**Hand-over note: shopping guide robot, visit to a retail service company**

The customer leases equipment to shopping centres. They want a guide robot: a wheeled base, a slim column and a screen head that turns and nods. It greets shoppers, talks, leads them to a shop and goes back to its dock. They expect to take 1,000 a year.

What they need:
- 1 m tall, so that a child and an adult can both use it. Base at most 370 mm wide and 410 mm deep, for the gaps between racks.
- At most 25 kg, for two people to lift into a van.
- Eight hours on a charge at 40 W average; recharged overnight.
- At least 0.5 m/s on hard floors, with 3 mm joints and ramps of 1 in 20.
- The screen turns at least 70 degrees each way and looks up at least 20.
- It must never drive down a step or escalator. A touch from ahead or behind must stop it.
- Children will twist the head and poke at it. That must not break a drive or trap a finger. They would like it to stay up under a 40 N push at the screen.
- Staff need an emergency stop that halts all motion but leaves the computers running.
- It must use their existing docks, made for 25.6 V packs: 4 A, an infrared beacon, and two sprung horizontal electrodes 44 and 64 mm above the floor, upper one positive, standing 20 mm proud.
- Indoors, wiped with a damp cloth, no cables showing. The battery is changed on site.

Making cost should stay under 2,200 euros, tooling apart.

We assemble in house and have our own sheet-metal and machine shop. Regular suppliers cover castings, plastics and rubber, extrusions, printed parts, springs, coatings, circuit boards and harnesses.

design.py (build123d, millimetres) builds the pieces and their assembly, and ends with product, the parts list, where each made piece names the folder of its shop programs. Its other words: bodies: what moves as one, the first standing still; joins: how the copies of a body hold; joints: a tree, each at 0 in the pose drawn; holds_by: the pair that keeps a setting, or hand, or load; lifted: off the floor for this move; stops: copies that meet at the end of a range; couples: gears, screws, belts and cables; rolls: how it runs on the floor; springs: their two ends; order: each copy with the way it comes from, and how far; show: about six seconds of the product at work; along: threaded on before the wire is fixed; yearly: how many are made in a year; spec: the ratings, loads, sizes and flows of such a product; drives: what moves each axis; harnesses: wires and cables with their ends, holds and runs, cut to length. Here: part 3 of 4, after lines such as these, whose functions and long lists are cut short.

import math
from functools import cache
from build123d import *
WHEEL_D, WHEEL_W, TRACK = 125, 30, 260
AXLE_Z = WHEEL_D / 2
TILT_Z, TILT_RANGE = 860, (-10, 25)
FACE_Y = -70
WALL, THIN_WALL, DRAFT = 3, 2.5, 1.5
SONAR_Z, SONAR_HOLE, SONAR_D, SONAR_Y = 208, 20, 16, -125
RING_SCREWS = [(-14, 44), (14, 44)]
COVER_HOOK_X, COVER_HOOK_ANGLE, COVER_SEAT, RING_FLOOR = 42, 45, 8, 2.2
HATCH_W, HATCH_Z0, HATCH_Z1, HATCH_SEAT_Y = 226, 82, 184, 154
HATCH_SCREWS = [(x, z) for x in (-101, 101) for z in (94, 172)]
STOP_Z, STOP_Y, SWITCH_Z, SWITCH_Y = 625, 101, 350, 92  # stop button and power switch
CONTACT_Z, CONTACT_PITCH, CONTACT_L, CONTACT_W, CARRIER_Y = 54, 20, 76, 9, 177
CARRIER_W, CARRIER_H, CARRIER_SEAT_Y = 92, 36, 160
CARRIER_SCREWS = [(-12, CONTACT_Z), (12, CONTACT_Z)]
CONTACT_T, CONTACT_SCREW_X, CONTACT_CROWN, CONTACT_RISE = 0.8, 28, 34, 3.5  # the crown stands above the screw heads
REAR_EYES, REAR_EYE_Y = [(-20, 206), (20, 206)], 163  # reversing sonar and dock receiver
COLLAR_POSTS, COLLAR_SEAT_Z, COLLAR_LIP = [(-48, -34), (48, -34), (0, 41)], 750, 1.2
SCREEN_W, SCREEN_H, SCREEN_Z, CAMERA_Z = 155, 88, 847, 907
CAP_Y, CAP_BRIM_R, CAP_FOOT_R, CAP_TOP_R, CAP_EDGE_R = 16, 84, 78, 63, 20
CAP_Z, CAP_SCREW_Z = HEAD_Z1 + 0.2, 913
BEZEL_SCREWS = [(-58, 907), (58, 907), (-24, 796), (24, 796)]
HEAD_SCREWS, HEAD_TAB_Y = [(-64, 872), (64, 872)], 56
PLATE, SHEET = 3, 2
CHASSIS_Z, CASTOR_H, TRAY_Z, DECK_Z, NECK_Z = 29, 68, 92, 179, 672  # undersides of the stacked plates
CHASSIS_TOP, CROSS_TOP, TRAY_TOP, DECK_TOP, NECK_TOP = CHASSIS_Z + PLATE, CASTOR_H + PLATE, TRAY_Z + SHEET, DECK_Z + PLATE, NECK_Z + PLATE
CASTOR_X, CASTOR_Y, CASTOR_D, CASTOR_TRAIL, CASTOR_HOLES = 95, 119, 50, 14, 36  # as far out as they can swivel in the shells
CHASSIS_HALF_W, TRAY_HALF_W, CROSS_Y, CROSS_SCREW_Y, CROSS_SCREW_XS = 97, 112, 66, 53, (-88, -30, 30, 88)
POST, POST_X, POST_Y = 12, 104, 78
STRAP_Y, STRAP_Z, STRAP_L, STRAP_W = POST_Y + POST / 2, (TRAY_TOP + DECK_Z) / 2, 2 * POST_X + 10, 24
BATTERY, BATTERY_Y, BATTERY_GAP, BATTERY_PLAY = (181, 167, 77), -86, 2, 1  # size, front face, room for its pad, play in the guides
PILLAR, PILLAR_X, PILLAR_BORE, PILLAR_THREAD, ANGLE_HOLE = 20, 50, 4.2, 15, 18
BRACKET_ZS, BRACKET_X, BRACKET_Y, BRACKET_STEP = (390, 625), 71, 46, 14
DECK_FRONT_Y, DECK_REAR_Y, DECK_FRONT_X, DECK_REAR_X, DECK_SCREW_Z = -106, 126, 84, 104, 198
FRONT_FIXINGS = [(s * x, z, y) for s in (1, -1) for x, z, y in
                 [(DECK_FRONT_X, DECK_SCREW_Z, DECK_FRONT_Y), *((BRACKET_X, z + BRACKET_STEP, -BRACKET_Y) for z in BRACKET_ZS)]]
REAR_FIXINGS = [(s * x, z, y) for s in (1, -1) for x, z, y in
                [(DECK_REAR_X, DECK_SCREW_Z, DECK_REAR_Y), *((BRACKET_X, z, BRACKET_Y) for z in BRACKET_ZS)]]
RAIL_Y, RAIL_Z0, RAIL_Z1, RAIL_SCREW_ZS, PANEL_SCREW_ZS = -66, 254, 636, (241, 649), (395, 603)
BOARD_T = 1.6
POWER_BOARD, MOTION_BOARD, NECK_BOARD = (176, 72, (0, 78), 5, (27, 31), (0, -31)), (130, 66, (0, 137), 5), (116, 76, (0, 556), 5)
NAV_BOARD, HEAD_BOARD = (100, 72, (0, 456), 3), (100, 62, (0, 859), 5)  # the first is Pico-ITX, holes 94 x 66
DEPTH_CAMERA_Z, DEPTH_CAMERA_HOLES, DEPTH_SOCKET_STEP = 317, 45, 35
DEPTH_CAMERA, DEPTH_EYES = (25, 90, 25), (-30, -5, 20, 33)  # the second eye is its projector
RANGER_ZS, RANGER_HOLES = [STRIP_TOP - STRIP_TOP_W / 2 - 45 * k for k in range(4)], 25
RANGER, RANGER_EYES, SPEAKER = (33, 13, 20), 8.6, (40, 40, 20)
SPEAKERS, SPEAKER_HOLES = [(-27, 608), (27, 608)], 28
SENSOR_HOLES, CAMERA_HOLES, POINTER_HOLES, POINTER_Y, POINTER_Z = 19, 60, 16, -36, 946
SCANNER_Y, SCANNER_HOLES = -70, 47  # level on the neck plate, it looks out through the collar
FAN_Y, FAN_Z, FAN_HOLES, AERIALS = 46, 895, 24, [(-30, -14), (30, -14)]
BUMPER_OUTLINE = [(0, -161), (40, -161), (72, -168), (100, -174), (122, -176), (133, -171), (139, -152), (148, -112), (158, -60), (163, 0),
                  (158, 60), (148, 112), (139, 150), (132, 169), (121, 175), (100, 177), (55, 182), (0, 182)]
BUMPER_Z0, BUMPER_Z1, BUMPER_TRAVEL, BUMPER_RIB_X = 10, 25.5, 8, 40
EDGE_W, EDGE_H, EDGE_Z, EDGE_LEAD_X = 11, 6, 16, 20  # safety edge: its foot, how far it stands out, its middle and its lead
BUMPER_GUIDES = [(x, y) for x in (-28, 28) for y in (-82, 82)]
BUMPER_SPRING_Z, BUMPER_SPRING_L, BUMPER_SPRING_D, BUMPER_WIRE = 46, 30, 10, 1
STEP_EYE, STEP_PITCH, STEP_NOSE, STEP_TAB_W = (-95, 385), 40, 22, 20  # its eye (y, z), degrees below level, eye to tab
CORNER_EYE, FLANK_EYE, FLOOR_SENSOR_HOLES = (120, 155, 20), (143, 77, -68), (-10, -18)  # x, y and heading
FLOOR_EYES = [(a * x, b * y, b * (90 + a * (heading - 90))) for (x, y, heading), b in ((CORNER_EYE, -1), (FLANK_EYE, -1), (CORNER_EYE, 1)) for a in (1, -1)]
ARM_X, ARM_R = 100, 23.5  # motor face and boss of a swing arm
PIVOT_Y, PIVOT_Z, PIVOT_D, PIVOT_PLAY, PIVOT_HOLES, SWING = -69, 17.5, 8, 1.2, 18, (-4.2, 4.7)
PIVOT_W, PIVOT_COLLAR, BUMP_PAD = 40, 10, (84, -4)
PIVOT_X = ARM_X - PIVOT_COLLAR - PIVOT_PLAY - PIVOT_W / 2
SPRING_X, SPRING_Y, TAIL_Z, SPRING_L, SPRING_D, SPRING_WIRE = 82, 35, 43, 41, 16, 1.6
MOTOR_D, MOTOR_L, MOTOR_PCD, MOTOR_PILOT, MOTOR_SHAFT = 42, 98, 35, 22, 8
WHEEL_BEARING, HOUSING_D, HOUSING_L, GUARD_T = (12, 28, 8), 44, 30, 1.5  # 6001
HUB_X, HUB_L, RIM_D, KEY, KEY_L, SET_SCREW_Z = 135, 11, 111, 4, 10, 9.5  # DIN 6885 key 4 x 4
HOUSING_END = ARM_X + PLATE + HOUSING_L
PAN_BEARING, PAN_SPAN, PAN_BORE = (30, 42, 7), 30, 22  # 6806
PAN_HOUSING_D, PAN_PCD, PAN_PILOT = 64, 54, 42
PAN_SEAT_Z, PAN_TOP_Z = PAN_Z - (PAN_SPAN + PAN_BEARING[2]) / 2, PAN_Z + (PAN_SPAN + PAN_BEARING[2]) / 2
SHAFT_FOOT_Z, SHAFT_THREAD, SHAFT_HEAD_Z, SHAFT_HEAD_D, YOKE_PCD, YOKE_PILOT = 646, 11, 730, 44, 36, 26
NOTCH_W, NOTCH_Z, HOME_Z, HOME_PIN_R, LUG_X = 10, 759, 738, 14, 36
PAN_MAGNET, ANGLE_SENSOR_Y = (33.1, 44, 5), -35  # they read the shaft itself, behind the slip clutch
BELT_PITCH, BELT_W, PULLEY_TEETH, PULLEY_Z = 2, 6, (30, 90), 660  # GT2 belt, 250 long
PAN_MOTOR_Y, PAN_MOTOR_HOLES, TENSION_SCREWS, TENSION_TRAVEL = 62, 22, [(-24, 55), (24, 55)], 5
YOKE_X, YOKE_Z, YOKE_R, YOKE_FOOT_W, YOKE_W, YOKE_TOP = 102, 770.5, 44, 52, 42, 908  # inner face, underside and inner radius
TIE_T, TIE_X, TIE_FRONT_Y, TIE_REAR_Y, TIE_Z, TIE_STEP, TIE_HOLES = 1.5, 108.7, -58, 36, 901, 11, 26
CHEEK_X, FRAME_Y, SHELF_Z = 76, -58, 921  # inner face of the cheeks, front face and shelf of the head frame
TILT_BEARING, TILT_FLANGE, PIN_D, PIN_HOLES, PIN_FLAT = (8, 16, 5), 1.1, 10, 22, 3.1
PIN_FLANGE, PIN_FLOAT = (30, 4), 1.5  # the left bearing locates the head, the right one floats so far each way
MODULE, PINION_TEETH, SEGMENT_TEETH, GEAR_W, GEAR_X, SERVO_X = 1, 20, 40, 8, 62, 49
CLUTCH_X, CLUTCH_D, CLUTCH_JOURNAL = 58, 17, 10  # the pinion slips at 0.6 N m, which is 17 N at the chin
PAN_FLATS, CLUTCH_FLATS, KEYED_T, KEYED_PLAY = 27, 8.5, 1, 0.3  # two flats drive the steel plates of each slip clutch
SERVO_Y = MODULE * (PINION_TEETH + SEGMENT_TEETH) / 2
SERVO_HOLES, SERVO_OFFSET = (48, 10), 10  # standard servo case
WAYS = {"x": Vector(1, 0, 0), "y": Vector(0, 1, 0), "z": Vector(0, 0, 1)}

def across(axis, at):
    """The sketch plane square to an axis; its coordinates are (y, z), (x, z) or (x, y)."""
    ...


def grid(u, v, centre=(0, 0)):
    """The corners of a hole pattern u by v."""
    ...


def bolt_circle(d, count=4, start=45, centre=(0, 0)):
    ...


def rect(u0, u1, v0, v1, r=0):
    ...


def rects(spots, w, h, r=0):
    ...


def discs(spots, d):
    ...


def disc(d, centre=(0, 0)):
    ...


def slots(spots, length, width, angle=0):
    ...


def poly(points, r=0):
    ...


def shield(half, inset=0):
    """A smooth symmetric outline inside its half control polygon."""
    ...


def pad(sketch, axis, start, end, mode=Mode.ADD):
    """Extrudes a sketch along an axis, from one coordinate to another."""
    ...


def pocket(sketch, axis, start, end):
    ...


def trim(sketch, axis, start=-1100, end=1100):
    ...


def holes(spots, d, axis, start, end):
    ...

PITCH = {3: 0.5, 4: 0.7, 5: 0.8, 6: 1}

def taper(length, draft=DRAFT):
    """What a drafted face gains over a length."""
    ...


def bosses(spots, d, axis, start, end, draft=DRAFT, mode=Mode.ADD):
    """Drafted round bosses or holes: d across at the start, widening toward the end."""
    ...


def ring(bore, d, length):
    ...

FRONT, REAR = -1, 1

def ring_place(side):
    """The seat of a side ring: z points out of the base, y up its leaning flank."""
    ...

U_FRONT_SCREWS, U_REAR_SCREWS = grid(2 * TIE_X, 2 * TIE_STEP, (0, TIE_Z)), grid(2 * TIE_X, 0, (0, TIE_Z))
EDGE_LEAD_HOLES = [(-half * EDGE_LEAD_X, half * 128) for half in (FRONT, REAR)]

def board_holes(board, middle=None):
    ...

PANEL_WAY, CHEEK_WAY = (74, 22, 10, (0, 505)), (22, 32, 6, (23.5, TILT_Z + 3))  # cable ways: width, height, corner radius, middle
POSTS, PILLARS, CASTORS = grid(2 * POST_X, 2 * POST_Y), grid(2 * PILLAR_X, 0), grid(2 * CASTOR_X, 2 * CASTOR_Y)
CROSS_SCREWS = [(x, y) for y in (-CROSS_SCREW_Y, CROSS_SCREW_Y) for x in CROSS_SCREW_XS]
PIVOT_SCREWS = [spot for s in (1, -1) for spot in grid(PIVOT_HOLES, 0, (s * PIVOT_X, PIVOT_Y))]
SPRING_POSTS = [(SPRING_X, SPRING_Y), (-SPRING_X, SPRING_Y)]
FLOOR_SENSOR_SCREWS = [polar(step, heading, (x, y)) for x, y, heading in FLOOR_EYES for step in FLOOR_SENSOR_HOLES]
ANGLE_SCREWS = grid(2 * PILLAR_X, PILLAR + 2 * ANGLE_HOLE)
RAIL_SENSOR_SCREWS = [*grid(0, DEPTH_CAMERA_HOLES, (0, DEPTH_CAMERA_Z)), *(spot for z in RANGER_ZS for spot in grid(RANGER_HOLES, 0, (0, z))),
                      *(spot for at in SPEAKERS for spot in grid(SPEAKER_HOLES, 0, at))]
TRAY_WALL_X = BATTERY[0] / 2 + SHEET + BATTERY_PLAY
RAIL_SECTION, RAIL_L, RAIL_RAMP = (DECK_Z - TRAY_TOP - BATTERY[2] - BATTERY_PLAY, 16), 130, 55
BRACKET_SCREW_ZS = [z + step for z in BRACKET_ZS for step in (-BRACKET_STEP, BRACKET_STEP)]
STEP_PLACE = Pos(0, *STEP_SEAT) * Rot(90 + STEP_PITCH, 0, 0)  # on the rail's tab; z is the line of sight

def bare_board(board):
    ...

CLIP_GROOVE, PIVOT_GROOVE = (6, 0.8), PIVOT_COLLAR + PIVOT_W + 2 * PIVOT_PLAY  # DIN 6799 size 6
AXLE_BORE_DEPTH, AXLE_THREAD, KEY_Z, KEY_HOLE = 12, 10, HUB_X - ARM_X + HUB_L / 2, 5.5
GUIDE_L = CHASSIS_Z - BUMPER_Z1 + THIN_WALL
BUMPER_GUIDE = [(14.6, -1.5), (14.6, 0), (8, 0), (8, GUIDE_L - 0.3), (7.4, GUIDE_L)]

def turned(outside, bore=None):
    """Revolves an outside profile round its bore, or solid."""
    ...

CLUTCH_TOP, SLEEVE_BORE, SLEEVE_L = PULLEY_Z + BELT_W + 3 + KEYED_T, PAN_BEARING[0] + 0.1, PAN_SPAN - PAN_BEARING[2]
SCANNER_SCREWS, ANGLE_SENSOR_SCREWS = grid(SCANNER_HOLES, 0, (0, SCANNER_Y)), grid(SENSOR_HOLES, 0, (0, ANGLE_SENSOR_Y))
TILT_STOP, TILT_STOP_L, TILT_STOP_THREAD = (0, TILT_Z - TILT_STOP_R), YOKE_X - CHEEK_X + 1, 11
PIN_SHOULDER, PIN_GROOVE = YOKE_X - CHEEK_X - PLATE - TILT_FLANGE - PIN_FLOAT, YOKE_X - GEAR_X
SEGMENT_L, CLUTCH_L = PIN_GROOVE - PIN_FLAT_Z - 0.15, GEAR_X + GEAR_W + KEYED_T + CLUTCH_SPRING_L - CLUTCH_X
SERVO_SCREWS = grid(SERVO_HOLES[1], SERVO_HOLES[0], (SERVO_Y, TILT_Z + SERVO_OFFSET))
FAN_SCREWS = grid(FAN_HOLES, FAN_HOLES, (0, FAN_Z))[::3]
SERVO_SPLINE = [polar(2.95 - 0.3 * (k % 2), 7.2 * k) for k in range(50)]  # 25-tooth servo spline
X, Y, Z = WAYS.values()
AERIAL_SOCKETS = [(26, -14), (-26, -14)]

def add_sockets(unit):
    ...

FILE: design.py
def make_safety_edge(half):
    def rim(z, out):
        return across("z", z) * shield(BUMPER_OUTLINE, taper(z - BUMPER_Z0, 2) - out)

    low, high = EDGE_Z - EDGE_W / 2, EDGE_Z + EDGE_W / 2
    with BuildPart() as edge:  # a straight hollow profile, stuck round half of the rim; drawn solid
        loft([rim(EDGE_Z + a * EDGE_W / 2, b * EDGE_H) for a, b in ((-1, 0.45), (-0.7, 0.8), (-0.25, 1), (0.25, 1), (0.7, 0.8), (1, 0.45))], ruled=True)
        loft([rim(low - 1, 0.05), rim(high + 1, 0.05)], ruled=True, mode=Mode.SUBTRACT)
        trim(rect(-200, 200, half * 0.3, half * 200), "z")
    return edge.part


def make_floor_sensor():
    with BuildPart() as sensor:  # its eye is at the origin, and looks down past the cross frame's edge
        pad(rect(-33, 5, -5, 5, 4), "z", 0, 3)
        pad(disc(9), "z", 0, 7)
        pad(disc(7), "z", -3, 0)
        holes([(x, 0) for x in FLOOR_SENSOR_HOLES], 3.2, "z", 0, 3)
        add_sockets("Floor sensor")
    return sensor.part


def make_step_sensor():
    with BuildPart() as sensor:
        turned([(12, -16), (12, 0), (16, 0), (16, 3), (8, 4), (8, STEP_NOSE)])
        add_sockets("Step sensor")
        pocket(disc(20) - disc(12), "z", -16, 0)
    return sensor.part


def make_angle_sensor():
    with BuildPart() as sensor:  # its face stands 1 off the ring magnet
        pad(rects([(0, 0)], SENSOR_HOLES + 7, 8, 3), "z", 0, 3)
        pad(rect(-6, 6, -3, -ANGLE_SENSOR_Y - PAN_MAGNET[1] / 2 - 1), "z", 0, 12)
        holes(grid(SENSOR_HOLES, 0), 3.2, "z", 0, 3)
        add_sockets("Angle sensor")
    return sensor.part


def make_round_sensor(unit):
    with BuildPart() as sensor:
        turned([(SONAR_D - 1, 0.3), (SONAR_D, 0.8), (SONAR_D, 14), (22, 14), (22, 22)])
        add_sockets(unit)
    return sensor.part


def boxed_unit(unit, w, h, depth, screws, eyes):
    """A cased sensor that is screwed on from behind; eyes are (place, diameter) in its face."""
    with BuildPart() as case:
        pad(rects([(0, 0)], w, h, min(w, h) / 5), "z", 0, depth)
        holes(screws, 3, "z", 0, 6)
        for spot, d in eyes:
            bosses([spot], d, "z", depth, depth - 1, -30, Mode.SUBTRACT)
        add_sockets(unit)
    return case.part


def make_ranger():
    return boxed_unit("Ranger", *RANGER, grid(RANGER_HOLES, 0), [(eye, 5) for eye in grid(RANGER_EYES, 0)])


def make_speaker():
    return boxed_unit("Speaker", *SPEAKER, grid(SPEAKER_HOLES, 0), [((0, 0), 34)])


def make_depth_camera():
    return boxed_unit("Depth camera", *DEPTH_CAMERA, grid(0, DEPTH_CAMERA_HOLES), [((0, v), 10) for v in DEPTH_EYES])


def make_camera():
    return boxed_unit("Camera", 96, 12, 9, grid(CAMERA_HOLES, 0), [((0, 0), 6), *(((x, 0), 2) for x in (-42, -14, 14, 42))])


def make_pointer():
    with BuildPart() as pointer:
        add(boxed_unit("Pointer", 24, 18, 28, grid(POINTER_HOLES, 0), []))
        pad(disc(8, (0, POINTER_Z - SHELF_Z - PLATE)), "y", -20, -8)
    return pointer.part


def make_scanner():
    with BuildPart() as scanner:
        pad(rects([(0, 0)], 38.6, 38.6, 6), "z", 0, 21)
        pad(slots([(0, 0)], SCANNER_HOLES + 7, 7), "z", 0, 2)
        turned([(35, 21), (35, 32), (32, 33.5)])
        holes(grid(SCANNER_HOLES, 0), 3.2, "z", 0, 2)
        add_sockets("Scanner")
    return scanner.part


def make_aerial():
    with BuildPart() as aerial:
        turned([(5.4, -6), (7, -3.6), (7, -3.05), (5.9, -3.05), (5.9, 0), (10, 0), (10, 4), (8, 5), (7, 28), (5, 30)])
    return aerial.part


def make_fan():
    with BuildPart() as fan:
        pad(rects([(0, 0)], 30, 30, 3) - disc(27), "z", 0, 7)
        pad(disc(15), "z", 0, 6.5)
        for angle in range(0, 180, 60):
            pad(slots([(0, 0)], 29, 2.5, angle), "z", 0, 5)
        holes(grid(FAN_HOLES, FAN_HOLES), 3.2, "z", 0, 7)
    return fan.part


def make_computer(unit, board, sink, fin):
    with BuildPart() as computer:
        add(bare_board(board))
        pad(rects([(0, 0)], sink, 34), "z", BOARD_T, 6)
        pad(rects([(x, 0) for x in range(2 - sink // 2, sink // 2, 4)], 1.4, 34), "z", 6, 6 + fin)
        add_sockets(unit)
        if unit == "Head computer":
            pad(discs(AERIAL_SOCKETS, 2), "z", BOARD_T, BOARD_T + 1.2)
    return computer.part


def make_display():
    with BuildPart() as display:  # 7 inch panel; z = 0 lies on the bezel, and the cover glass fills its window
        pad(rects([(0, 2)], 163, 97, 1.5), "z", -5, 0)
        pad(rects([(0, 0)], SCREEN_W, SCREEN_H, 0.8), "z", 0, THIN_WALL)
        add_sockets("Display")
    return display.part


def make_stop_button():
    with BuildPart() as button:  # IEC 60947-5-1, 22.3 panel hole
        turned([(20, -28), (20, -14), (22, -14), (22, 0), (29, 0), (29, 5), (20, 6), (20, 11), (38, 11), (40, 13), (40, 17), (34, 20), (18, 22)])
        add_sockets("Stop button")
    return button.part


def make_power_switch():
    with BuildPart() as switch:
        turned([(17.5, -25), (17.5, -14), (19, -14), (19, 0), (22, 0), (22, 1), (20, 2), (15, 2), (15, 3)])
        add_sockets("Power switch")
    return switch.part


def make_ring_nut(bore, d, height):
    with BuildPart() as nut:
        add(ring(bore, d, height))
        pocket(rects(bolt_circle(d, 4, 0), 3.5, 3.5), "z", 0, height)
    return nut.part


def make_pan_motor():
    with BuildPart() as motor:
        turned([(27, -66), (27, -31), (28, -30), (28, 0), (12, 0), (12, 2)])
        holes([(0, 0)], 6.06, "z", -12, 2)
        holes(grid(PAN_MOTOR_HOLES, 0), 3, "z", -7, 0)
        add_sockets("Pan motor")
    return motor.part


def pulley_d(teeth):
    """Outside diameter of a GT2 pulley."""
    return teeth * BELT_PITCH / math.pi - 0.5


def make_pulley(teeth, bore, hub=0):
    d, width = pulley_d(teeth), BELT_W + 1
    with BuildPart() as pulley:
        pad(disc(d) - discs(bolt_circle(d - 0.3, teeth, 180 / teeth), 1.15), "z", 0, width)
        for z in (-1, width):
            pad(disc(d + 4), "z", z, z + 1)
        if hub:
            pad(disc(hub), "z", -8, -1)
            holes([(0, -4.5)], 3, "x", 0, hub)
        Hole(bore / 2)
    return pulley.part


def make_belt():
    def loop(grow):
        small, large = (pulley_d(teeth) / 2 + grow for teeth in PULLEY_TEETH)
        lean = math.degrees(math.asin((large - small) / PAN_MOTOR_Y))
        with BuildSketch() as sketch:
            with BuildLine():
                a = CenterArc((0, PAN_MOTOR_Y), small, lean, 180 - 2 * lean)
                b = CenterArc((0, 0), large, 180 - lean, 180 + 2 * lean)
                Line(a @ 1, b @ 0)
                Line(b @ 1, a @ 0)
            make_face()
        return sketch.sketch

    with BuildPart() as belt:  # teeth left off
        pad(loop(0.7) - loop(0), "z", 0, BELT_W)
    return belt.part


def make_dowel(length):
    with BuildPart() as pin:
        turned([(3.4, 0), (4, 0.6), (4, length - 0.6), (3.4, length)])
    return pin.part


def make_tie_mount():
    with BuildPart() as mount:  # the harness runs along x
        pad(rects([(0, 0)], 12.5, 12.5, 1.5), "z", 0, 1)
        pad(rect(-3.5, 3.5, 1, 4) - rect(-2, 2, 1, 2.8), "y", -2.5, 2.5)
    return mount.part


SERVO_NOSE = CLUTCH_X - SERVO_X


def make_servo():
    with BuildPart() as servo:
        pad(rects([(SERVO_OFFSET, 0)], 40, 20, 1.5), "z", -29, 7.3)
        pad(rects([(SERVO_OFFSET, 0)], 54, 19, 1.5), "z", -2.5, 0)
        pad(disc(13), "z", 0, SERVO_NOSE - 0.3)
        holes(grid(*SERVO_HOLES, (SERVO_OFFSET, 0)), 3.4, "z", -2.5, 0)
        holes([(0, 0)], 6.06, "z", 0, SERVO_NOSE)
        add_sockets("Servo")
    return servo.part


def make_servo_shaft():
    with BuildPart() as shaft:
        pad(disc(6), "z", 0, SERVO_NOSE)
        pad(poly(SERVO_SPLINE), "z", SERVO_NOSE, SERVO_NOSE + 3)
        holes([(0, 0)], 3, "z", SERVO_NOSE - 4, SERVO_NOSE + 3)
    return shaft.part


# ======== Places of the copies; of a pair, the robot's left comes first
SIDES = (1, -1)


def at(point, way=Z, x_way=None):
    """A place whose z points along a way."""
    return Location(Plane(point, x_way or (Y if abs(way.X) > 0.9 else X), way))


def seats(spots, axis, level, sign):
    """Places on a face, with z out of it."""
    return [at(across(axis, level).from_local_coords(spot), WAYS[axis] * sign) for spot in spots]


def both(spots, x, sign=1):
    """Places on the faces at x and -x, with z outward."""
    return [place for side in SIDES for place in seats(spots, "x", side * x, side * sign)]


def on_axles(*xs):
    return [at((side * x, 0, AXLE_Z), X * side, -Y) for side in SIDES for x in xs]


def on_pillars(zs, sign, t):
    return seats([(x, z) for z in zs for x, _ in PILLARS], "y", sign * (PILLAR / 2 + t), sign)


def on_servo(*xs):
    return [at((x, SERVO_Y, TILT_Z), X) for x in xs]


def on(places, spots, z):
    return [place * Pos(*spot, z) for place in places for spot in spots]


HOME, TURNED, FLIPPED = Location(), Rot(0, 0, 180), Rot(0, 180, 0)
SHORT_STANDOFF, LONG_STANDOFF = 8, CHEEK_X + PLATE - SERVO_X
TRAY_WALL_Y, WASHER = BATTERY_Y - BATTERY_GAP, (5.3, 15, 1)
POWER_Z, MOTION_Y, COLUMN_Y, COMPUTER_Y = DECK_Z + SHORT_STANDOFF, TRAY_WALL_Y - SHORT_STANDOFF, PILLAR / 2 + SHORT_STANDOFF, FRAME_Y + SHORT_STANDOFF
COLUMN_HOLES = board_holes(NAV_BOARD) + board_holes(NECK_BOARD)
SLEEVES = [at((0, SONAR_Y, SONAR_Z), Y), *seats(REAR_EYES, "y", REAR_EYE_Y, -1)]
CASTOR_SCREWS = [spot for castor in sorted(CASTORS, key=lambda c: -c[1]) for spot in grid(CASTOR_HOLES, CASTOR_HOLES, castor)]
CONTACTS = [at((0, CARRIER_Y, CONTACT_Z + side * CONTACT_PITCH / 2), Y, X * side) for side in SIDES]
RINGS = [ring_place(side) for side in SIDES]
SERVO = at((SERVO_X, SERVO_Y, TILT_Z), X, Z)
PAN_MOTOR, SMALL_PULLEY = at((0, PAN_MOTOR_Y, NECK_TOP + SHEET), -Z), Pos(0, PAN_MOTOR_Y, PULLEY_Z)
# Tie mounts: what each sticks on, its place, and the way that the harness runs
TIE_MOUNTS = {
    "left drive": ("Cross frame-2", (28, -82, CROSS_TOP), Z, Y), "right drive": ("Cross frame-2", (-28, -82, CROSS_TOP), Z, Y),
    "charge low": ("Cross frame-1", (-CASTOR_X, CASTOR_Y - 6, CROSS_TOP), Z, X), "charge high": ("Deck-1", (-104, 100, DECK_TOP), Z, X),
    **{f"eyes {hand}": ("Cross frame-2", (side * (CASTOR_X - 10), -CASTOR_Y, CROSS_TOP), Z, X) for hand, side in (("left", 1), ("right", -1))},
    **{f"eye {hand}": ("Cross frame-1", (side * 84, 84, CROSS_TOP), Z, Y) for hand, side in (("left", 1), ("right", -1))},
    **{f"{end} {hand}": ("Battery tray-1", (side * TRAY_WALL_X, y, TRAY_Z + 16), X * side, Y) for hand, side in (("left", 1), ("right", -1))
       for end, y in (("fore", -34), ("aft", 34))},
    "edge front": ("Cross frame-2", (60, -84, CROSS_TOP), Z, X), "edge rear": ("Cross frame-1", (44, 84, CROSS_TOP), Z, X),
    **{end: ("Bumper-1", (x, y + half * 16, BUMPER_Z1 - THIN_WALL), -Z, Y) for end, half, (x, y) in zip(("nose", "tail"), (FRONT, REAR), EDGE_LEAD_HOLES)},
    "status rear": ("Deck-1", (80, 14, DECK_TOP), Z, Y), "status front": ("Deck-1", (50, -70, DECK_TOP), Z, Y),
    "dock rear": ("Deck-1", (-14, 22, DECK_TOP), Z, Y), "dock front": ("Deck-1", (16, -70, DECK_TOP), Z, Y),
    "feed rear": ("Deck-1", (8, -10, DECK_TOP), Z, Y), "feed front": ("Deck-1", (-32, -72, DECK_TOP), Z, Y),
    "bus low": ("Deck-1", (32, -72, DECK_TOP), Z, Y), "bus high": ("Column panel-1", (31, PILLAR / 2, 450), -Y, Z),
    "riser": ("Column panel-1", (-31, PILLAR / 2, 450), -Y, Z), "neck": ("Column panel-1", (0, PILLAR / 2, 560), -Y, Z),
    "rangers": ("Column panel-1", (0, PILLAR / 2, 450), -Y, Z), "scanner": ("Column panel-1", (28, PILLAR / 2, 560), -Y, Z),
    "stop low": ("Pillar-1", (PILLAR_X + PILLAR / 2, 0, 450), X, Z), "stop high": ("Pillar-1", (PILLAR_X + PILLAR / 2, 0, 560), X, Z),
    "angle": ("Pillar-2", (PILLAR / 2 - PILLAR_X, 0, 634), X, Z), "scanner high": ("Pillar-1", (PILLAR_X - PILLAR / 2, 0, 625), -X, Z),
    "head": ("Head frame-1", (-CHEEK_X, -2, 882), X, Y),
}
PLACES = {
    "Side panel": [HOME, TURNED], "Side ring": RINGS, "Side cover": [place * Rot(0, 0, COVER_HOOK_ANGLE) for place in RINGS],
    "Ring screw": on(RINGS, RING_SCREWS, RING_FLOOR),
    "Sonar sleeve": SLEEVES, "Sonar": SLEEVES[:2], "Dock receiver": SLEEVES[2:],
    "Insert": [at((x, y, z), Y) for x, z, y in FRONT_FIXINGS],
    "Front shell screw": [at((x, y + (PLATE if y == DECK_FRONT_Y else SHEET), z), Y) for x, z, y in FRONT_FIXINGS],
    "Rear shell screw": [at((x, y + THIN_WALL, z), Y) for x, z, y in REAR_FIXINGS],

    "Hatch screw": seats(HATCH_SCREWS, "y", HATCH_SEAT_Y + THIN_WALL, 1),
    "Stop button": [at((0, STOP_Y, STOP_Z), Y)], "Stop button nut": [at((0, STOP_Y - THIN_WALL, STOP_Z), -Y)],
    "Power switch": [at((0, SWITCH_Y, SWITCH_Z), Y)], "Power switch nut": [at((0, SWITCH_Y - THIN_WALL, SWITCH_Z), -Y)],
    "Charging contact": CONTACTS, "Contact screw": on(CONTACTS, grid(2 * CONTACT_SCREW_X, 0), CONTACT_T),
    "Carrier screw": seats(CARRIER_SCREWS, "y", CARRIER_SEAT_Y + 2, 1),
    # Bumper and floor sensors
    "Bumper guide": seats(BUMPER_GUIDES, "z", CHASSIS_Z - GUIDE_L, 1), "Guide screw": seats(BUMPER_GUIDES, "z", CHASSIS_Z - GUIDE_L + BUMPER_GUIDE[0][1], -1),
    "Bumper spring": [at((0, side * CROSS_Y, BUMPER_SPRING_Z), Y * side) for side in SIDES],
    "Spigot screw": [at((0, side * CROSS_Y, BUMPER_SPRING_Z), Y * side) for side in SIDES],
    "Floor sensor": [Pos(x, y, CROSS_TOP) * Rot(0, 0, heading) for x, y, heading in FLOOR_EYES],
    "Floor sensor screw": seats(FLOOR_SENSOR_SCREWS, "z", CROSS_TOP + 3, 1),
    # Wheel drives
    "Drive motor": on_axles(ARM_X), "Drive motor shaft": on_axles(ARM_X), "Axle": on_axles(ARM_X),
    "Axle set screw": [place * at((MOTOR_SHAFT / 2 + 5.5, 0, SET_SCREW_Z), X) for place in on_axles(ARM_X)],
    "Wheel housing": on_axles(ARM_X + PLATE), "Hair guard": on_axles(HOUSING_END), "Wheel spacer": on_axles(HOUSING_END),
    "Wheel bearing inner": on_axles(HOUSING_END - 2 * WHEEL_BEARING[2], HOUSING_END - WHEEL_BEARING[2]),
    "Wheel bearing outer": on_axles(HOUSING_END - 2 * WHEEL_BEARING[2], HOUSING_END - WHEEL_BEARING[2]),
    "Motor screw": on(on_axles(HOUSING_END), bolt_circle(MOTOR_PCD), GUARD_T),
    "Key": on(on_axles(ARM_X), [(WHEEL_BEARING[0] / 2 - 2.5, 0)], KEY_Z), "Wheel hub": on_axles(TRACK / 2), "Tyre": on_axles(TRACK / 2),
    "Wheel washer": on_axles(HUB_X + HUB_L), "Wheel screw": on_axles(HUB_X + HUB_L + WASHER[2]), "Hub insert": on_axles(TRACK / 2),
    "Pivot bush": [at((side * (PIVOT_X - way * PIVOT_W / 2), PIVOT_Y, PIVOT_Z), X * side * way) for side in SIDES for way in (-1, 1)],
    "Pivot bracket": [Pos(side * PIVOT_X, PIVOT_Y, CHASSIS_Z) * FLIPPED for side in SIDES],
    "Pivot pin": both([(PIVOT_Y, PIVOT_Z)], ARM_X, -1), "Pivot screw": seats(PIVOT_SCREWS, "z", CHASSIS_TOP, 1),
    "Arm washer": both([(PIVOT_Y, PIVOT_Z)], ARM_X + PLATE), "Arm screw": both([(PIVOT_Y, PIVOT_Z)], ARM_X + PLATE + WASHER[2]),
    "E-clip": [*both([(PIVOT_Y, PIVOT_Z)], ARM_X - PIVOT_GROOVE - 0.05, -1), at((GEAR_X - 0.05, 0, TILT_Z), -X, Z)],
    "Wheel spring": seats(SPRING_POSTS, "z", TAIL_Z + PLATE, 1), "Spring post": seats(SPRING_POSTS, "z", CHASSIS_TOP, 1),
    "Spring post screw": seats(SPRING_POSTS, "z", CHASSIS_Z, -1),
    "Rubber pad": [*seats([(side * (SPRING_X + 9.5), SPRING_Y) for side in SIDES], "z", CHASSIS_TOP, -1),
                   *seats([(side * BUMP_PAD[0], BUMP_PAD[1]) for side in SIDES], "z", TRAY_Z, 1), *seats([(side * LUG_X, HOME_Z) for side in SIDES], "y", 1.5, 1)],
    "Castor plate": seats(CASTORS, "z", 0, 1), "Castor fork": seats(CASTORS, "z", 0, 1),
    "Castor wheel": [at((x, y + CASTOR_TRAIL, CASTOR_D / 2), X) for x, y in CASTORS],
    "Castor screw": seats(CASTOR_SCREWS, "z", CASTOR_H - 2.5, -1), "Castor nut": seats(CASTOR_SCREWS, "z", CROSS_TOP, 1),
    # Frame
    "Cross frame": [HOME, TURNED], "Cross frame screw": seats(CROSS_SCREWS, "z", CHASSIS_Z, -1),
    "Spacer": seats(POSTS, "z", CROSS_TOP, 1), "Post": seats(POSTS, "z", TRAY_TOP, 1),
    "Tray screw": seats(POSTS, "z", CASTOR_H, -1), "Deck screw": seats(POSTS, "z", DECK_TOP, 1),
    "Battery": [Pos(0, BATTERY_Y, TRAY_TOP)], "Battery strap": [at((0, STRAP_Y, STRAP_Z), Y)], "Strap pad": [at((0, STRAP_Y, STRAP_Z), -Y)],
    "Side pad": [at((0, TRAY_WALL_Y, STRAP_Z), Y)], "Battery rail": [at((side * 66, -70, DECK_Z - RAIL_SECTION[0] / 2), Y, Z) for side in SIDES],
    "Strap screw": seats(grid(2 * POST_X, 0, (0, STRAP_Z)), "y", STRAP_Y + SHEET, 1),
    "Pillar": seats(PILLARS[::-1], "z", DECK_TOP, 1), "Pillar foot screw": seats(PILLARS, "z", DECK_Z, -1), "Pillar top screw": seats(PILLARS, "z", NECK_TOP, 1),
    "Angle": [at((x, sign * PILLAR / 2, DECK_TOP), Z, X * sign) for sign in SIDES for x, _ in PILLARS],
    "Angle screw": [place for sign in SIDES for place in on_pillars([DECK_TOP + ANGLE_HOLE], sign, PLATE)], "Angle foot screw": seats(ANGLE_SCREWS, "z", DECK_TOP + PLATE, 1),
    "Panel screw": on_pillars(PANEL_SCREW_ZS, 1, SHEET), "Rail screw": on_pillars(RAIL_SCREW_ZS, -1, SHEET),
    "Bracket screw": both([(0, z) for z in BRACKET_SCREW_ZS], PILLAR_X + PILLAR / 2 + SHEET),
    "Panel grommet": seats([PANEL_WAY[3]], "y", PILLAR / 2, 1), "Head grommet": seats([CHEEK_WAY[3]], "x", -CHEEK_X, -1),
    "Shell bracket": [Pos(0, 0, z) * hand for hand in (HOME, FLIPPED) for z in BRACKET_ZS],
    "Tie mount": [at(*mount[1:]) for mount in TIE_MOUNTS.values()],
    # Boards and sensors
    "Power board": [Pos(*POWER_BOARD[2], POWER_Z)], "Motion board": seats([MOTION_BOARD[2]], "y", MOTION_Y, -1),
    "Neck board": [at((0, COLUMN_Y, NECK_BOARD[2][1]), Y, -X)], "Navigation computer": [at((0, COLUMN_Y, NAV_BOARD[2][1]), Y, -X)],
    "Head computer": [at((0, COMPUTER_Y, HEAD_BOARD[2][1]), Y, -X)],
    "Standoff": [*seats(board_holes(MOTION_BOARD), "y", TRAY_WALL_Y, -1), *seats(board_holes(POWER_BOARD), "z", DECK_Z, 1),
                 *seats(COLUMN_HOLES, "y", PILLAR / 2, 1), *seats(board_holes(HEAD_BOARD), "y", FRAME_Y, 1)],
    "Depth camera": seats([(0, DEPTH_CAMERA_Z)], "y", RAIL_Y, -1), "Ranger": seats([(0, z) for z in RANGER_ZS], "y", RAIL_Y, -1),
    "Speaker": seats(SPEAKERS, "y", RAIL_Y, -1), "Sensor screw": seats(RAIL_SENSOR_SCREWS, "y", RAIL_Y + SHEET, 1),
    "Step sensor": [STEP_PLACE], "Step sensor nut": [STEP_PLACE * Pos(0, 0, -SHEET) * FLIPPED],
    # Neck
    "Scanner": [Pos(0, SCANNER_Y, NECK_Z + LONG_STANDOFF)], "Scanner screw": seats(SCANNER_SCREWS, "z", NECK_Z + LONG_STANDOFF + 2, 1),
    "Pan bearing inner": [Pos(0, 0, PAN_SEAT_Z + z) for z in (0, PAN_SPAN)], "Pan bearing outer": [Pos(0, 0, PAN_SEAT_Z + z) for z in (0, PAN_SPAN)],
    "Inner sleeve": [Pos(0, 0, PAN_SEAT_Z + PAN_BEARING[2])], "Outer sleeve": [Pos(0, 0, PAN_SEAT_Z + PAN_BEARING[2])],
    "Friction washer": [Pos(0, 0, z) for z in (CLUTCH_TOP - KEYED_T - 1, PULLEY_Z - 2)], "Large pulley": [Pos(0, 0, PULLEY_Z)],
    "Pressure washer": [Pos(0, 0, z - KEYED_T) for z in (CLUTCH_TOP, PULLEY_Z - 2)],
    "Wave spring": [Pos(0, 0, PULLEY_Z - 4.5)], "Lock nut": [Pos(0, 0, PULLEY_Z - 11.5)],
    "Pan housing screw": seats(bolt_circle(PAN_PCD), "z", NECK_Z, -1), "Stop plate screw": seats(bolt_circle(PAN_PCD), "z", PAN_TOP_Z + PLATE, 1),
    "Home pin": [at((0, -HOME_PIN_R, HOME_Z), -Y)], "Pan magnet": [Pos(0, 0, SHAFT_HEAD_Z - PAN_MAGNET[2])],
    "Angle sensor": [Pos(0, ANGLE_SENSOR_Y, PAN_TOP_Z + PLATE)], "Angle sensor screw": seats(ANGLE_SENSOR_SCREWS, "z", PAN_TOP_Z + PLATE + 3, 1),
    "Pan motor": [PAN_MOTOR], "Pan motor shaft": [PAN_MOTOR], "Pan motor screw": on([PAN_MOTOR], grid(PAN_MOTOR_HOLES, 0), SHEET),
    "Tension screw": seats(TENSION_SCREWS, "z", NECK_Z, -1),
    "Small pulley": [SMALL_PULLEY], "Pulley set screw": [SMALL_PULLEY * at((7.5, 0, -4.5), X)], "Belt": [Pos(0, 0, PULLEY_Z + 0.5)],
    "Collar post": seats(COLLAR_POSTS, "z", NECK_TOP, 1), "Collar post screw": seats(COLLAR_POSTS, "z", NECK_Z, -1),
    "Collar screw": seats(COLLAR_POSTS, "z", COLLAR_SEAT_Z + THIN_WALL, 1), "Yoke screw": seats(bolt_circle(YOKE_PCD), "z", YOKE_Z + PLATE, 1),
    "Frame tie": [Pos(0, 0, TIE_Z) * hand for hand in (HOME, FLIPPED)], "Tie screw": both(grid(TIE_HOLES, 0, (0, TIE_Z)), YOKE_X + PLATE),
    "U-frame front screw": seats(U_FRONT_SCREWS, "y", TIE_FRONT_Y + TIE_T, 1), "U-frame rear screw": seats(U_REAR_SCREWS, "y", TIE_REAR_Y + THIN_WALL, 1),
    # Head
    "Tilt pin": [at((side * YOKE_X, 0, TILT_Z), X * -side, Z) for side in SIDES], "Tilt shim": [at((YOKE_X - PIN_SHOULDER, 0, TILT_Z), -X)],
    "Tilt pin screw": both(grid(PIN_HOLES, 0, (0, TILT_Z)), YOKE_X + PLATE), "Felt washer": both([(0, TILT_Z)], YOKE_X - PIN_FLANGE[1], -1),
    "Tilt bearing inner": both([(0, TILT_Z)], CHEEK_X + PLATE + TILT_FLANGE, -1), "Tilt bearing outer": both([(0, TILT_Z)], CHEEK_X + PLATE + TILT_FLANGE, -1),
    "Gear segment": [at((GEAR_X, 0, TILT_Z), X)], "Pinion": on_servo(GEAR_X), "Clutch hub": on_servo(CLUTCH_X), "Clutch washer": on_servo(GEAR_X - 1),
    "Clutch plate": on_servo(GEAR_X + GEAR_W), "Clutch spring": on_servo(GEAR_X + GEAR_W + KEYED_T),
    "Pinion washer": on_servo(CLUTCH_X + CLUTCH_L), "Pinion screw": on_servo(CLUTCH_X + CLUTCH_L + 1),
    "Tilt stop": both([TILT_STOP], YOKE_X, -1), "Tilt stop screw": both([TILT_STOP], YOKE_X + PLATE),
    "Servo": [SERVO], "Servo shaft": on_servo(SERVO_X), "Servo screw": seats(SERVO_SCREWS, "x", SERVO_X - 2.5, -1),
    "Long standoff": seats(SERVO_SCREWS, "x", CHEEK_X + PLATE, -1) + seats(SCANNER_SCREWS, "z", NECK_Z, 1),
    "Pointer": [Pos(0, POINTER_Y, SHELF_Z + PLATE)], "Pointer screw": seats(grid(POINTER_HOLES, 0, (0, POINTER_Y)), "z", SHELF_Z, -1),
    "Aerial": seats(AERIALS, "z", SHELF_Z + PLATE, 1), "Fan": [at((0, FAN_Y, FAN_Z), Y)], "Fan screw": seats(FAN_SCREWS, "y", FAN_Y + 7, 1),
    "Camera": seats([(0, CAMERA_Z)], "y", FRAME_Y, -1), "Camera screw": seats(grid(CAMERA_HOLES, 0, (0, CAMERA_Z)), "y", FRAME_Y + PLATE, 1),
    "Display": seats([(0, SCREEN_Z)], "y", FACE_Y + THIN_WALL, -1), "Bezel screw": seats(BEZEL_SCREWS, "y", FRAME_Y + PLATE, 1),
    "Cap": [Pos(0, CAP_Y, 0)], "Cap screw": both([(CAP_Y, CAP_SCREW_Z)], CHEEK_X + PLATE + 2.8),
    "Head shell screw": seats(HEAD_SCREWS, "y", HEAD_TAB_Y + THIN_WALL, 1),
}
PLACES["Board screw"] = on(PLACES["Standoff"], [(0, 0)], SHORT_STANDOFF + BOARD_T)
# Clinch nuts: the sheet pieces that carry them, and their seats on each
CLINCH_SEATS = {
    "Clinch nut": {
        "Chassis plate": seats(BUMPER_GUIDES, "z", CHASSIS_TOP, 1), "Pivot bracket": seats(grid(PIVOT_HOLES, 0), "z", PLATE, 1),
        "Cross frame": seats([(x, CROSS_SCREW_Y) for x in CROSS_SCREW_XS], "z", CHASSIS_TOP + PLATE, 1) + seats([(0, BUMPER_SPRING_Z)], "y", CROSS_Y - PLATE, -1),
        "Deck": seats(ANGLE_SCREWS, "z", DECK_Z, -1) + seats(grid(2 * DECK_REAR_X, 0, (0, DECK_SCREW_Z)), "y", DECK_REAR_Y - PLATE, -1)
        + [place * FLIPPED for place in on(RINGS, RING_SCREWS, -PLATE)],
        "Shell bracket": seats([(BRACKET_X, 0)], "y", BRACKET_Y - SHEET, -1), "Motor plate": seats(TENSION_SCREWS, "z", NECK_TOP + SHEET, 1)},
    "Small clinch nut": {"Frame tie": seats(grid(TIE_HOLES, 0), "x", YOKE_X - TIE_T, -1) + seats([(TIE_X, 0)], "y", TIE_REAR_Y - TIE_T, -1)},
}
CLINCHED = {}
for nut, sheets in CLINCH_SEATS.items():
    fitted = [(f"{name}-{k}", place * seat) for name, spots in sheets.items() for k, place in enumerate(PLACES.get(name, [HOME]), 1) for seat in spots]
    PLACES[nut] = [place for _, place in fitted]
    CLINCHED |= {f"{nut}-{k}": sheet for k, (sheet, _) in enumerate(fitted, 1)}
# Machine screws are bought with a locking patch, which the standards' names leave out
SCREWS = {
    "ISO7380 M4x40": ["Motor screw"], "ISO4762 M4x6": ["Spigot screw"], "ISO4762 M5x16": ["Pillar foot screw", "Pillar top screw"],
    "ISO4762 M6x16": ["Deck screw"], "ISO4762 M6x40": ["Tray screw"], "ISO4026 M4x6": ["Axle set screw"], "ISO4026 M3x5": ["Pulley set screw"],
    "ISO7380 M3x6": ["Floor sensor screw", "Carrier screw", "Board screw", "Sensor screw", "Angle sensor screw", "U-frame rear screw",
                     "Scanner screw", "Cap screw", "Head shell screw", "Tie screw", "Pan motor screw"],
    "ISO7380 M3x8": ["Servo screw", "Pointer screw", "Camera screw"], "ISO7380 M3x10": ["Fan screw"], "ISO7380 M3x20": ["Pinion screw"],
    "ISO7380 M4x8": ["Front shell screw", "Rear shell screw", "Panel screw", "Rail screw", "Bracket screw", "Ring screw", "Tension screw", "Pivot screw",
                     "Tilt pin screw"],
    "ISO7380 M4x10": ["Spring post screw", "Stop plate screw", "Collar post screw", "Collar screw", "Yoke screw", "Strap screw", "Angle screw",
                      "Cross frame screw", "Angle foot screw"],
    "ISO7380 M4x14": ["Guide screw"], "ISO7380 M5x10": ["Wheel screw", "Arm screw", "Pan housing screw"], "ISO7380 M5x12": ["Tilt stop screw"], "ISO7380 M5x14": ["Castor screw"],
    "TAPPING 2.2x6.5": ["Contact screw"], "TAPPING 2.9x9.5": ["Hatch screw", "Bezel screw", "U-frame front screw"],
}
STANDARD = {name: standard for standard, names in SCREWS.items() for name in names}


# ======== Product
WHITE, BLACK, ZINC, ALUMINIUM = "#f4f5f7 plastic", "#101216 plastic", "zinc steel", "aluminium"
MADE = {
    ("ABS", WHITE): ["Front shell", "Rear shell", "Hatch", "Side panel", "Side cover", "U-frame front", "U-frame rear"],
    ("ABS", BLACK): ["Slot insert", "Side ring", "Bumper"], ("ABS V0", BLACK): ["Contact carrier"],
    ("PC-ABS", BLACK): ["Face bezel", "Head shell"], ("PC", BLACK): ["Front strip", "Collar", "Cap"],  # PC: black to the eye, clear to infrared
    ("TPE", "black rubber"): ["Sonar sleeve"], ("TPU", "dark grey rubber"): ["Tyre"], ("rubber EPDM", "black rubber"): ["Ranger hood", "Camera hood", "Sound duct"],
    ("ABS", "grey plastic"): ["Battery rail"],
    ("PA6-GF30", "black plastic"): ["Wheel hub", "Gear segment", "Pinion"],
    ("mild steel S235", ZINC): ["Chassis plate", "Cross frame", "Battery tray", "Battery strap", "Deck", "Spacer", "Post", "Shell bracket", "Pivot bracket",
                                "Hair guard", "Motor plate", "Frame tie"],
    ("structural steel S355", ZINC): ["Swing arm left", "Swing arm right", "Stop plate", "Yoke"],
    ("free-cutting steel 11SMnPb30", ZINC): ["Axle", "Pivot pin", "Spring post", "Bumper guide", "Tilt pin", "Pan shaft", "Hub insert", "Clutch hub"],
    ("aluminium 5052-H32", ALUMINIUM): ["Column panel", "Sensor rail", "Neck plate", "Head frame"],
    ("aluminium 6061-T6", ALUMINIUM): ["Wheel housing", "Pan housing", "Inner sleeve", "Outer sleeve", "Thrust collar", "Collar post", "Tilt stop"],
    ("aluminium 6063-T6", ALUMINIUM): ["Pillar"], ("brass C260", "nickel"): ["Charging contact"], ("stainless steel 304", "steel"): ["Pressure washer", "Clutch plate"],
    ("spring steel", "steel"): ["Wheel spring", "Bumper spring"], ("foam", "black foam"): ["Side pad", "Strap pad"],
    ("felt", "black felt"): ["Felt washer"], ("FR4", "green plastic"): ["Power board", "Motion board", "Neck board"],
}


def thread(d, spots, z0, z1, male=False, pitch=None):
    return [{"male": male, "d": d, "pitch": pitch or PITCH[d], "from": [*spot, z0], "to": [*spot, z1]} for spot in spots]


def unit(name, grams, finish="black plastic", **more):
    return {"bought": name, "grams": grams, "finish": finish, **more}


DRIVE_MOTOR = "brushless motor 42 mm, 24 V 30 W, with 30:1 planetary gearhead, driver, encoder and spring-applied brake of 0.06 N m"
PAN_GEARMOTOR = "DC motor 28 mm, 12 V 5 W, with 100:1 planetary gearhead and encoder"
TILT_SERVO = "bus servo 12 V, metal gears 250:1, 1.4 N m stall, endless, absolute encoder"
TILT_BUSH = "flanged spherical plain bearing 8 x 16 x 5, PTFE-lined, self-aligning"
SAFETY_EDGE = "miniature safety edge 11 x 6, self-adhesive, with lead and 8k2 end resistor"
CASTOR = "swivel castor 50 mm, ball race, polyurethane wheel"
BOUGHT = {
    "Drive motor": unit(DRIVE_MOTOR, 660, "steel", threads=thread(4, bolt_circle(MOTOR_PCD), 0, -9)), "Drive motor shaft": unit(DRIVE_MOTOR, 10, "steel"),
    "Pan motor": unit(PAN_GEARMOTOR, 150, "steel", threads=thread(3, grid(PAN_MOTOR_HOLES, 0), 0, -7)), "Pan motor shaft": unit(PAN_GEARMOTOR, 7, "steel"),
    "Servo": unit(TILT_SERVO, 58), "Servo shaft": unit(TILT_SERVO, 3, "brass", threads=thread(3, [(0, 0)], SERVO_NOSE + 3, SERVO_NOSE - 4)),
    "Castor plate": unit(CASTOR, 55, ZINC), "Castor fork": unit(CASTOR, 60, ZINC), "Castor wheel": unit(CASTOR, 35, "dark grey plastic"),
    "Wheel bearing inner": {"bought": "BEARING 6001"}, "Wheel bearing outer": {"bought": "BEARING 6001"},
    "Pan bearing inner": unit("ball bearing 6806-2RS", 10, "steel"), "Pan bearing outer": unit("ball bearing 6806-2RS", 15, "steel"),
    "Tilt bearing inner": unit(TILT_BUSH, 1.5, "steel"), "Tilt bearing outer": unit(TILT_BUSH, 3, "steel"), "Tilt shim": unit("spacer ring 8 x 10.4 x 1.5", 0.4, "steel"),
    "Pivot bush": unit("flanged plain bush 8 x 10 x 4", 0.3, "grey plastic", material="PA6"),
    "Key": unit("parallel key DIN 6885 A 4 x 4 x 10", 1.2, "steel"), "Wheel spacer": unit("spacer ring 12 x 16 x 2", 1.4, "steel"),
    **{name: unit("large washer ISO 7093 M5", 1.2, ZINC) for name in ("Wheel washer", "Arm washer")},
    "E-clip": {"bought": "DIN6799 6"}, "Rubber pad": {"bought": "FOOT 10x3"},
    "Home pin": unit("hardened dowel pin ISO 8734 4 x 32", 3, "steel", material="bearing steel 100Cr6"),
    "Clinch nut": {"bought": "CLINCH M4"}, "Small clinch nut": {"bought": "CLINCH M3"}, "Castor nut": {"bought": "ISO7040 M5"},
    "Panel grommet": unit("edge grommet for 2 mm sheet", 2, "black rubber", material="rubber"),
    "Head grommet": unit("edge grommet for 3 mm sheet", 1, "black rubber", material="rubber"),
    "Insert": {"bought": "INSERT M4x6"}, "Standoff": {"bought": f"STANDOFF M3x{SHORT_STANDOFF}"}, "Long standoff": {"bought": f"STANDOFF M3x{LONG_STANDOFF}"},
    "Angle": unit("corner bracket 28 x 28 x 20 for 20 profile", 12, ALUMINIUM),
    **{f"{end} edge": unit(f"{SAFETY_EDGE}, {end.lower()} length", 25, "black rubber", material="rubber") for end in ("Front", "Rear")},
    "Clutch washer": unit("clutch friction washer 10 x 17 x 1", 0.3, "brown plastic"), "Pinion washer": unit("large washer 3.2 x 15 x 1", 1.3, ZINC),
    "Clutch spring": unit("crest-to-crest wave spring 10 x 15, 4.7 free, 150 N at 3 high", 1.8, "blackened steel", material="spring steel"),  # waves left off
    "Small pulley": unit("timing pulley GT2 30 teeth, bore 6", 10, ALUMINIUM, threads=[{"male": False, "d": 3, "pitch": 0.5, "from": [8, 0, -4.5], "to": [3, 0, -4.5]}]),
    "Large pulley": unit("timing pulley GT2 90 teeth, bore 30", 46, ALUMINIUM), "Belt": unit("timing belt GT2 250 x 6", 2, "black rubber", material="rubber"),
    "Friction washer": unit("clutch friction washer 30 x 42 x 1", 1.2, "brown plastic"),
    "Wave spring": unit("wave spring washer 30 x 40, 150 N at 1.5 high", 3, "blackened steel", material="spring steel"),  # waves left off
    "Lock nut": unit("shaft nut KM6, M30 x 1.5", 43, "steel", threads=thread(30, [(0, 0)], 0, 7, pitch=1.5)),
    "Battery": unit("LiFePO4 battery pack 25.6 V 15 Ah with protection board, SMBus charge gauge, thermistor and pull handle", 3400, "#27405f plastic"),
    "Navigation computer": unit("Pico-ITX computer 5 V 7 W with heat sink", 120, "green plastic"),
    "Head computer": unit("interaction computer 12 V 6 W with heat sink, WLAN and inclinometer", 85, "green plastic"),  # it reads the tilt behind the clutch
    "Display": unit("7 inch LCD 1024 x 600 with cover glass, 5 V 2 W", 170, "#6f92d6 plastic"),
    "Camera": unit("camera and four-microphone array, 5 V 1 W", 18, threads=thread(3, grid(CAMERA_HOLES, 0), 0, 6)),
    "Scanner": unit("laser scanner 360 degrees, 12 m, 5 V 0.9 W", 47),
    "Pointer": unit("steerable laser pointer, class 2, 5 V 0.3 W", 20, threads=thread(3, grid(POINTER_HOLES, 0), 0, 6)),
    "Fan": unit("fan 30 x 30 x 7, 5 V 0.5 W", 6), "Aerial": unit("push-in stub aerial 2.4 / 5 GHz with U.FL lead", 4),
    "Depth camera": unit("infrared depth camera, 5 V 2 W", 72, ALUMINIUM, threads=thread(3, grid(0, DEPTH_CAMERA_HOLES), 0, 6)),
    "Ranger": unit("infrared range sensor 4 m, I2C, 5 V 0.2 W", 8, threads=thread(3, grid(RANGER_HOLES, 0), 0, 6)),
    "Speaker": unit("boxed speaker 40 mm, 8 ohm 2 W", 38, threads=thread(3, grid(SPEAKER_HOLES, 0), 0, 6)),
    "Sonar": unit("ultrasonic range sensor 16 mm, 5 V 0.1 W", 9), "Floor sensor": unit("infrared floor sensor, switching at 100 mm within 3 ms, 5 V 0.1 W", 3),
    "Step sensor": unit("time-of-flight range sensor M12, 2 m, 4 x 4 zones over 27 degrees, I2C, 5 V 0.2 W", 10, threads=thread(12, [(0, 0)], 0, -16, True, 1)),
    "Step sensor nut": unit("ring nut M12 x 1", 1, threads=thread(12, [(0, 0)], 0, 3, pitch=1)),
    "Dock receiver": unit("infrared beacon receiver 16 mm, left and right eye, 5 V 0.02 W", 6),
    "Angle sensor": unit("off-axis absolute magnetic angle sensor, PWM, 5 V 0.1 W", 3), "Pan magnet": unit("ring magnet 33 x 44 x 5, magnetised across", 16, "dark grey plastic"),
    "Stop button": unit("latching emergency stop button 22 mm, 2 NC, 30 V 5 A", 35, "#c0281e plastic", threads=thread(22, [(0, 0)], 0, -14, True, 1)),
    "Stop button nut": unit("ring nut M22 x 1", 2, threads=thread(22, [(0, 0)], 0, 5, pitch=1)),
    "Power switch": unit("latching push switch 19 mm, 36 V 10 A", 22, "steel", threads=thread(19, [(0, 0)], 0, -14, True, 1)),
    "Power switch nut": unit("ring nut M19 x 1", 5, "steel", threads=thread(19, [(0, 0)], 0, 4, pitch=1)),
    "Tie mount": unit("adhesive cable tie mount 12.5 x 12.5", 0.3, "white plastic", material="PA6"),
    **{name: {"bought": standard} for name, standard in STANDARD.items()},
}


def copies(*names, only=None):
    """All copies of these pieces, or those with the given numbers."""
    return [f"{name}-{k}" for name in names for k in only or range(1, len(PLACES.get(name, [HOME])) + 1)]


def share(k, *names):
    """The first or second half of the copies of these pieces."""
    return [copy for name in names for n in [len(PLACES[name]) // 2] for copy in copies(name)[(k - 1) * n:k * n]]


def place_of(copy):
    name, _, number = copy.rpartition("-")
    return Plane(PLACES.get(name, [HOME])[int(number) - 1])


def put(what, way=None, travel=60, **more):
    what = what if isinstance(what, list) else [what] if what[0] == "@" or what[-1].isdigit() else copies(what)
    return {"put": what, **({"from": way, "travel": travel} if way else {}), **more}


def along_axes(what, sign=1, travel=25):
    """Steps that bring screws, pins and the like in along their own axes."""
    ways = {}
    for copy in what if isinstance(what, list) else copies(what):
        ways.setdefault(tuple(round(sign * v, 4) + 0 for v in place_of(copy).z_dir), []).append(copy)
    return [put(names, way, travel) for way, names in ways.items()]


def group(name, *steps):
    return {"group": name, "steps": list(steps)}


def clinched(sheet):
    """A sheet piece with its nuts, which the press sets at the bench."""
    return group(f"{sheet} with nuts", put(sheet), *along_axes([nut for nut in CLINCHED if CLINCHED[nut] == sheet]))


def with_nuts(sheet, *way):
    return put(f"@{sheet} with nuts", *way)


# For each short standoff: its board, and the sheet that it is clinched in
STANDOFFS = [(name, sheet) for name, board, sheet in (("Motion board", MOTION_BOARD, "Battery tray-1"), ("Power board", POWER_BOARD, "Deck-1"),
                                                      ("Navigation computer", NAV_BOARD, "Column panel-1"), ("Neck board", NECK_BOARD, "Column panel-1"),
                                                      ("Head computer", HEAD_BOARD, "Head frame-1")) for _ in board_holes(board)]


def standoffs_of(board):
    return [k for k, (name, _) in enumerate(STANDOFFS, 1) if name == board]


def board_steps(board, way):
    numbers = standoffs_of(board)
    return [put(copies("Standoff", only=numbers), -way, 20), put(board, way), put(copies("Board screw", only=numbers), way, 20)]


HANDS = [(1, "left", 1), (2, "right", -1)]
ARM_PIECES = ("Drive motor", "Wheel housing", "Wheel bearing outer", "Hair guard", "Motor screw", "Pivot pin", "Arm washer", "Arm screw")
WHEEL_PIECES = ("Drive motor shaft", "Axle", "Axle set screw", "Wheel bearing inner", "Wheel spacer", "Key", "Hub insert", "Wheel hub", "Tyre", "Wheel washer", "Wheel screw")
MOUNTS = {name: f"Tie mount-{k}" for k, name in enumerate(TIE_MOUNTS, 1)}


def mounts_on(copy):
    return [MOUNTS[name] for name, mount in TIE_MOUNTS.items() if mount[0] == copy]


def drive_steps(k, hand, side):
    out = X * side
    return [
        group(f"{hand} wheel", put(f"Hub insert-{k}"), put(f"Wheel hub-{k}", out), put(f"Tyre-{k}", in_place="poured")),  # injected in turn
        group(f"{hand} pivot", with_nuts(f"Pivot bracket-{k}"), put(f"Pivot bush-{2 * k - 1}", out), put(f"Pivot bush-{2 * k}", -out)),
        group(f"{hand} arm", put(f"Swing arm {hand}-1"), put(f"Pivot pin-{k}", -out), put(f"Arm washer-{k}", out), put(f"Arm screw-{k}", out)),
        group(f"{hand} drive", put(share(k, "Drive motor", "Drive motor shaft")), put(f"Axle-{k}", out), put(f"@{hand} arm", out, 120), put(f"Wheel housing-{k}", out),
              *(put(copies("Wheel bearing inner", "Wheel bearing outer", only=[n]), out) for n in (2 * k - 1, 2 * k)),
              put(f"Hair guard-{k}", out), put(share(k, "Motor screw"), out), put(f"Wheel spacer-{k}", out), put(f"Key-{k}", -Y),
              put(f"@{hand} wheel", out), put(f"Wheel washer-{k}", out), put(f"Wheel screw-{k}", out), put(f"Axle set screw-{k}", -Y)),
    ]


def cross_frame_group(k, name, sensors):
    frame, out = f"Cross frame-{k}", Y * SIDES[k - 1]
    return group(name, with_nuts(frame), put(f"Spigot screw-{k}", out, 80), put(f"Bumper spring-{k}", out, 80), put(mounts_on(frame), Z),
                 put(copies("Floor sensor", only=sensors), Z), put(copies("Floor sensor screw", only=[2 * n - m for n in sensors for m in (1, 0)]), Z))


def bracket_steps(k):
    out = X * SIDES[k > 2]
    return [with_nuts(f"Shell bracket-{k}", out, 100), put(copies("Bracket screw", only=(2 * k - 1, 2 * k)), out, 25)]


ORDER = [
    *(clinched(sheet) for sheet in dict.fromkeys(CLINCHED.values())),
    *(step for hand in HANDS for step in drive_steps(*hand)),
    cross_frame_group(1, "rear frame", (5, 6)), cross_frame_group(2, "front frame", (1, 2, 3, 4)),
    group("tray", put("Battery tray"), put(copies("Rubber pad", only=(3, 4)), -Z), *board_steps("Motion board", -Y), put("Side pad", Z, 90),
          *along_axes(mounts_on("Battery tray-1"))),
    group("carriage", put("@tray"), put("Post", Z, 90), put("Spacer", -Z), put("@rear frame", -Z), put("@front frame", -Z), put("Tray screw", -Z, 90),
          *(put(copies("Castor plate", "Castor fork", "Castor wheel", only=[k]), -Z) for k in range(1, 5)), put("Castor screw", -Z, 70), put("Castor nut", Z)),
    group("contacts", put("Contact carrier"), put("Charging contact", Y), put("Contact screw", Y)),
    group("panel", put("Column panel"), put("Panel grommet", Y), *board_steps("Navigation computer", Y), *board_steps("Neck board", Y),
          put(mounts_on("Column panel-1"), -Y)),
    group("rail", put("Sensor rail"), put(copies("Depth camera", "Ranger", "Speaker"), -Y), put("Sensor screw", Y, 70),
          *along_axes("Step sensor", 1, 60), *along_axes("Step sensor nut", 1, 40), put(copies("Ranger hood", "Camera hood", "Sound duct"), -Y)),
    group("column", with_nuts("Deck-1"), put("Pillar", Z), put("Pillar foot screw", -Z, 70), put("Angle", Z, 500), *along_axes("Angle screw"),
          *along_axes("Angle foot screw"), *board_steps("Power board", Z), put("Battery rail", -Z), put(mounts_on("Deck-1"), Z),
          put("@panel", Y, 130), put("Panel screw", Y), put("@rail", -Y, 110), put("Rail screw", -Y),
          *(step for k in range(1, 5) for step in bracket_steps(k)), *along_axes(mounts_on("Pillar-1") + mounts_on("Pillar-2"))),
    group("pan shaft", put("Pan shaft"), put("Pan magnet", -Z, 90)),
    group("pan drive", with_nuts("Motor plate-1"), put(copies("Pan motor", "Pan motor shaft"), Z), put("Pan motor screw", -Z), put("Small pulley", -Z),
          put("Pulley set screw", X)),
    group("pan unit", put("Neck plate"), put(copies("Long standoff", only=(5, 6)), -Z), put("Pan housing", Z), put("Pan housing screw", -Z),
          put(copies("Pan bearing inner", "Pan bearing outer", only=[1]), Z), put(copies("Inner sleeve", "Outer sleeve"), Z),
          put(copies("Pan bearing inner", "Pan bearing outer", only=[2]), Z), put("Stop plate", Z), put("Stop plate screw", Z),
          put(copies("Rubber pad", only=(5, 6)), -Y, 70), put("@pan shaft", Z, 120), put("Angle sensor", Z), put("Angle sensor screw", Z), put("Home pin", -Y),
          put("Scanner", Z, 80), put("Scanner screw", Z, 80),
          put("Thrust collar", -Z), put("Pressure washer-1", -Z), put("Friction washer-1", -Z), put("Large pulley", -Z), put("Friction washer-2", -Z), put("Pressure washer-2", -Z),
          put("Wave spring", -Z), put("Lock nut", -Z), put("Collar post", Z, 100), put("Collar post screw", -Z),
          put("@pan drive", Z, 130), put("Tension screw", -Z), put("Belt", in_place="wound")),  # the endless belt is looped on slack, then tensioned
    group("servo", put(copies("Servo", "Servo shaft")), put("Clutch hub", X), put("Clutch washer", X), put("Pinion", X), put("Clutch plate", X),
          put("Clutch spring", X), put("Pinion washer", X), put("Pinion screw", X)),
    group("left pin", put("Tilt pin-1"), put("Felt washer-1", -X), put("Tilt shim", -X)), group("right pin", put("Tilt pin-2"), put("Felt washer-2", X)),
    group("head", put("Head frame"), put(copies("Long standoff", only=range(1, 5)), X),
          *(put(copies("Tilt bearing inner", "Tilt bearing outer", only=[k]), X * side) for k, _, side in HANDS),
          put("Pointer", Z), put("Pointer screw", -Z, 150), put("Camera", -Y), put("Camera screw", Y), *board_steps("Head computer", Y),
          put("@left pin", X), put("@right pin", -X), put("Gear segment", path=[[-20, 0, 0], [0, 0, -90]]), put("E-clip-3", -Z, 80),
          put("Head grommet", -X), put("@servo", path=[[-29, 0, 0], [0, 0, -120]]), put("Servo screw", -X, 40),
          put("Aerial", Z, 70), put("Fan", Y), put("Fan screw", Y), put(MOUNTS["head"], X, 30)),
    group("face", put("Face bezel"), put("Display", Y, 90)),
    group("front", put("Front shell"), put("Insert", Y, 130), put("Front strip", Y, 130), put("Slot insert", Y, 130), put("Sonar sleeve-1", Y, 140), put("Sonar-1", Y, 140)),
    group("rear", put("Rear shell"), put(copies("Stop button", "Power switch"), Y, 130), put(copies("Stop button nut", "Power switch nut"), -Y, 110),
          put(copies("Sonar sleeve", only=(2, 3)), -Y, 170), put(["Sonar-2", "Dock receiver-1"], -Y, 170)),
    group("bumper", put("Bumper"), put("Front edge", -Y, 190), put("Rear edge", Y, 190), put(mounts_on("Bumper-1"), -Z)),
    # Base
    with_nuts("Chassis plate-1"), put(copies("Rubber pad", only=(1, 2)), Z), put("@left pivot", -Z), put("@right pivot", -Z), put("Pivot screw", Z),
    put("@left drive", X, 110), put("@right drive", -X, 110), put(copies("E-clip", only=(1, 2)), -Y),
    put("Wheel spring", Z, 90), put("Spring post", Z, 100), put("Spring post screw", -Z),
    put("@carriage", Z, 130), put("Cross frame screw", -Z),
    put("@bumper", -Z), put("Bumper guide", -Z), put("Guide screw", -Z), put("@contacts", Y), put("Carrier screw", Y),
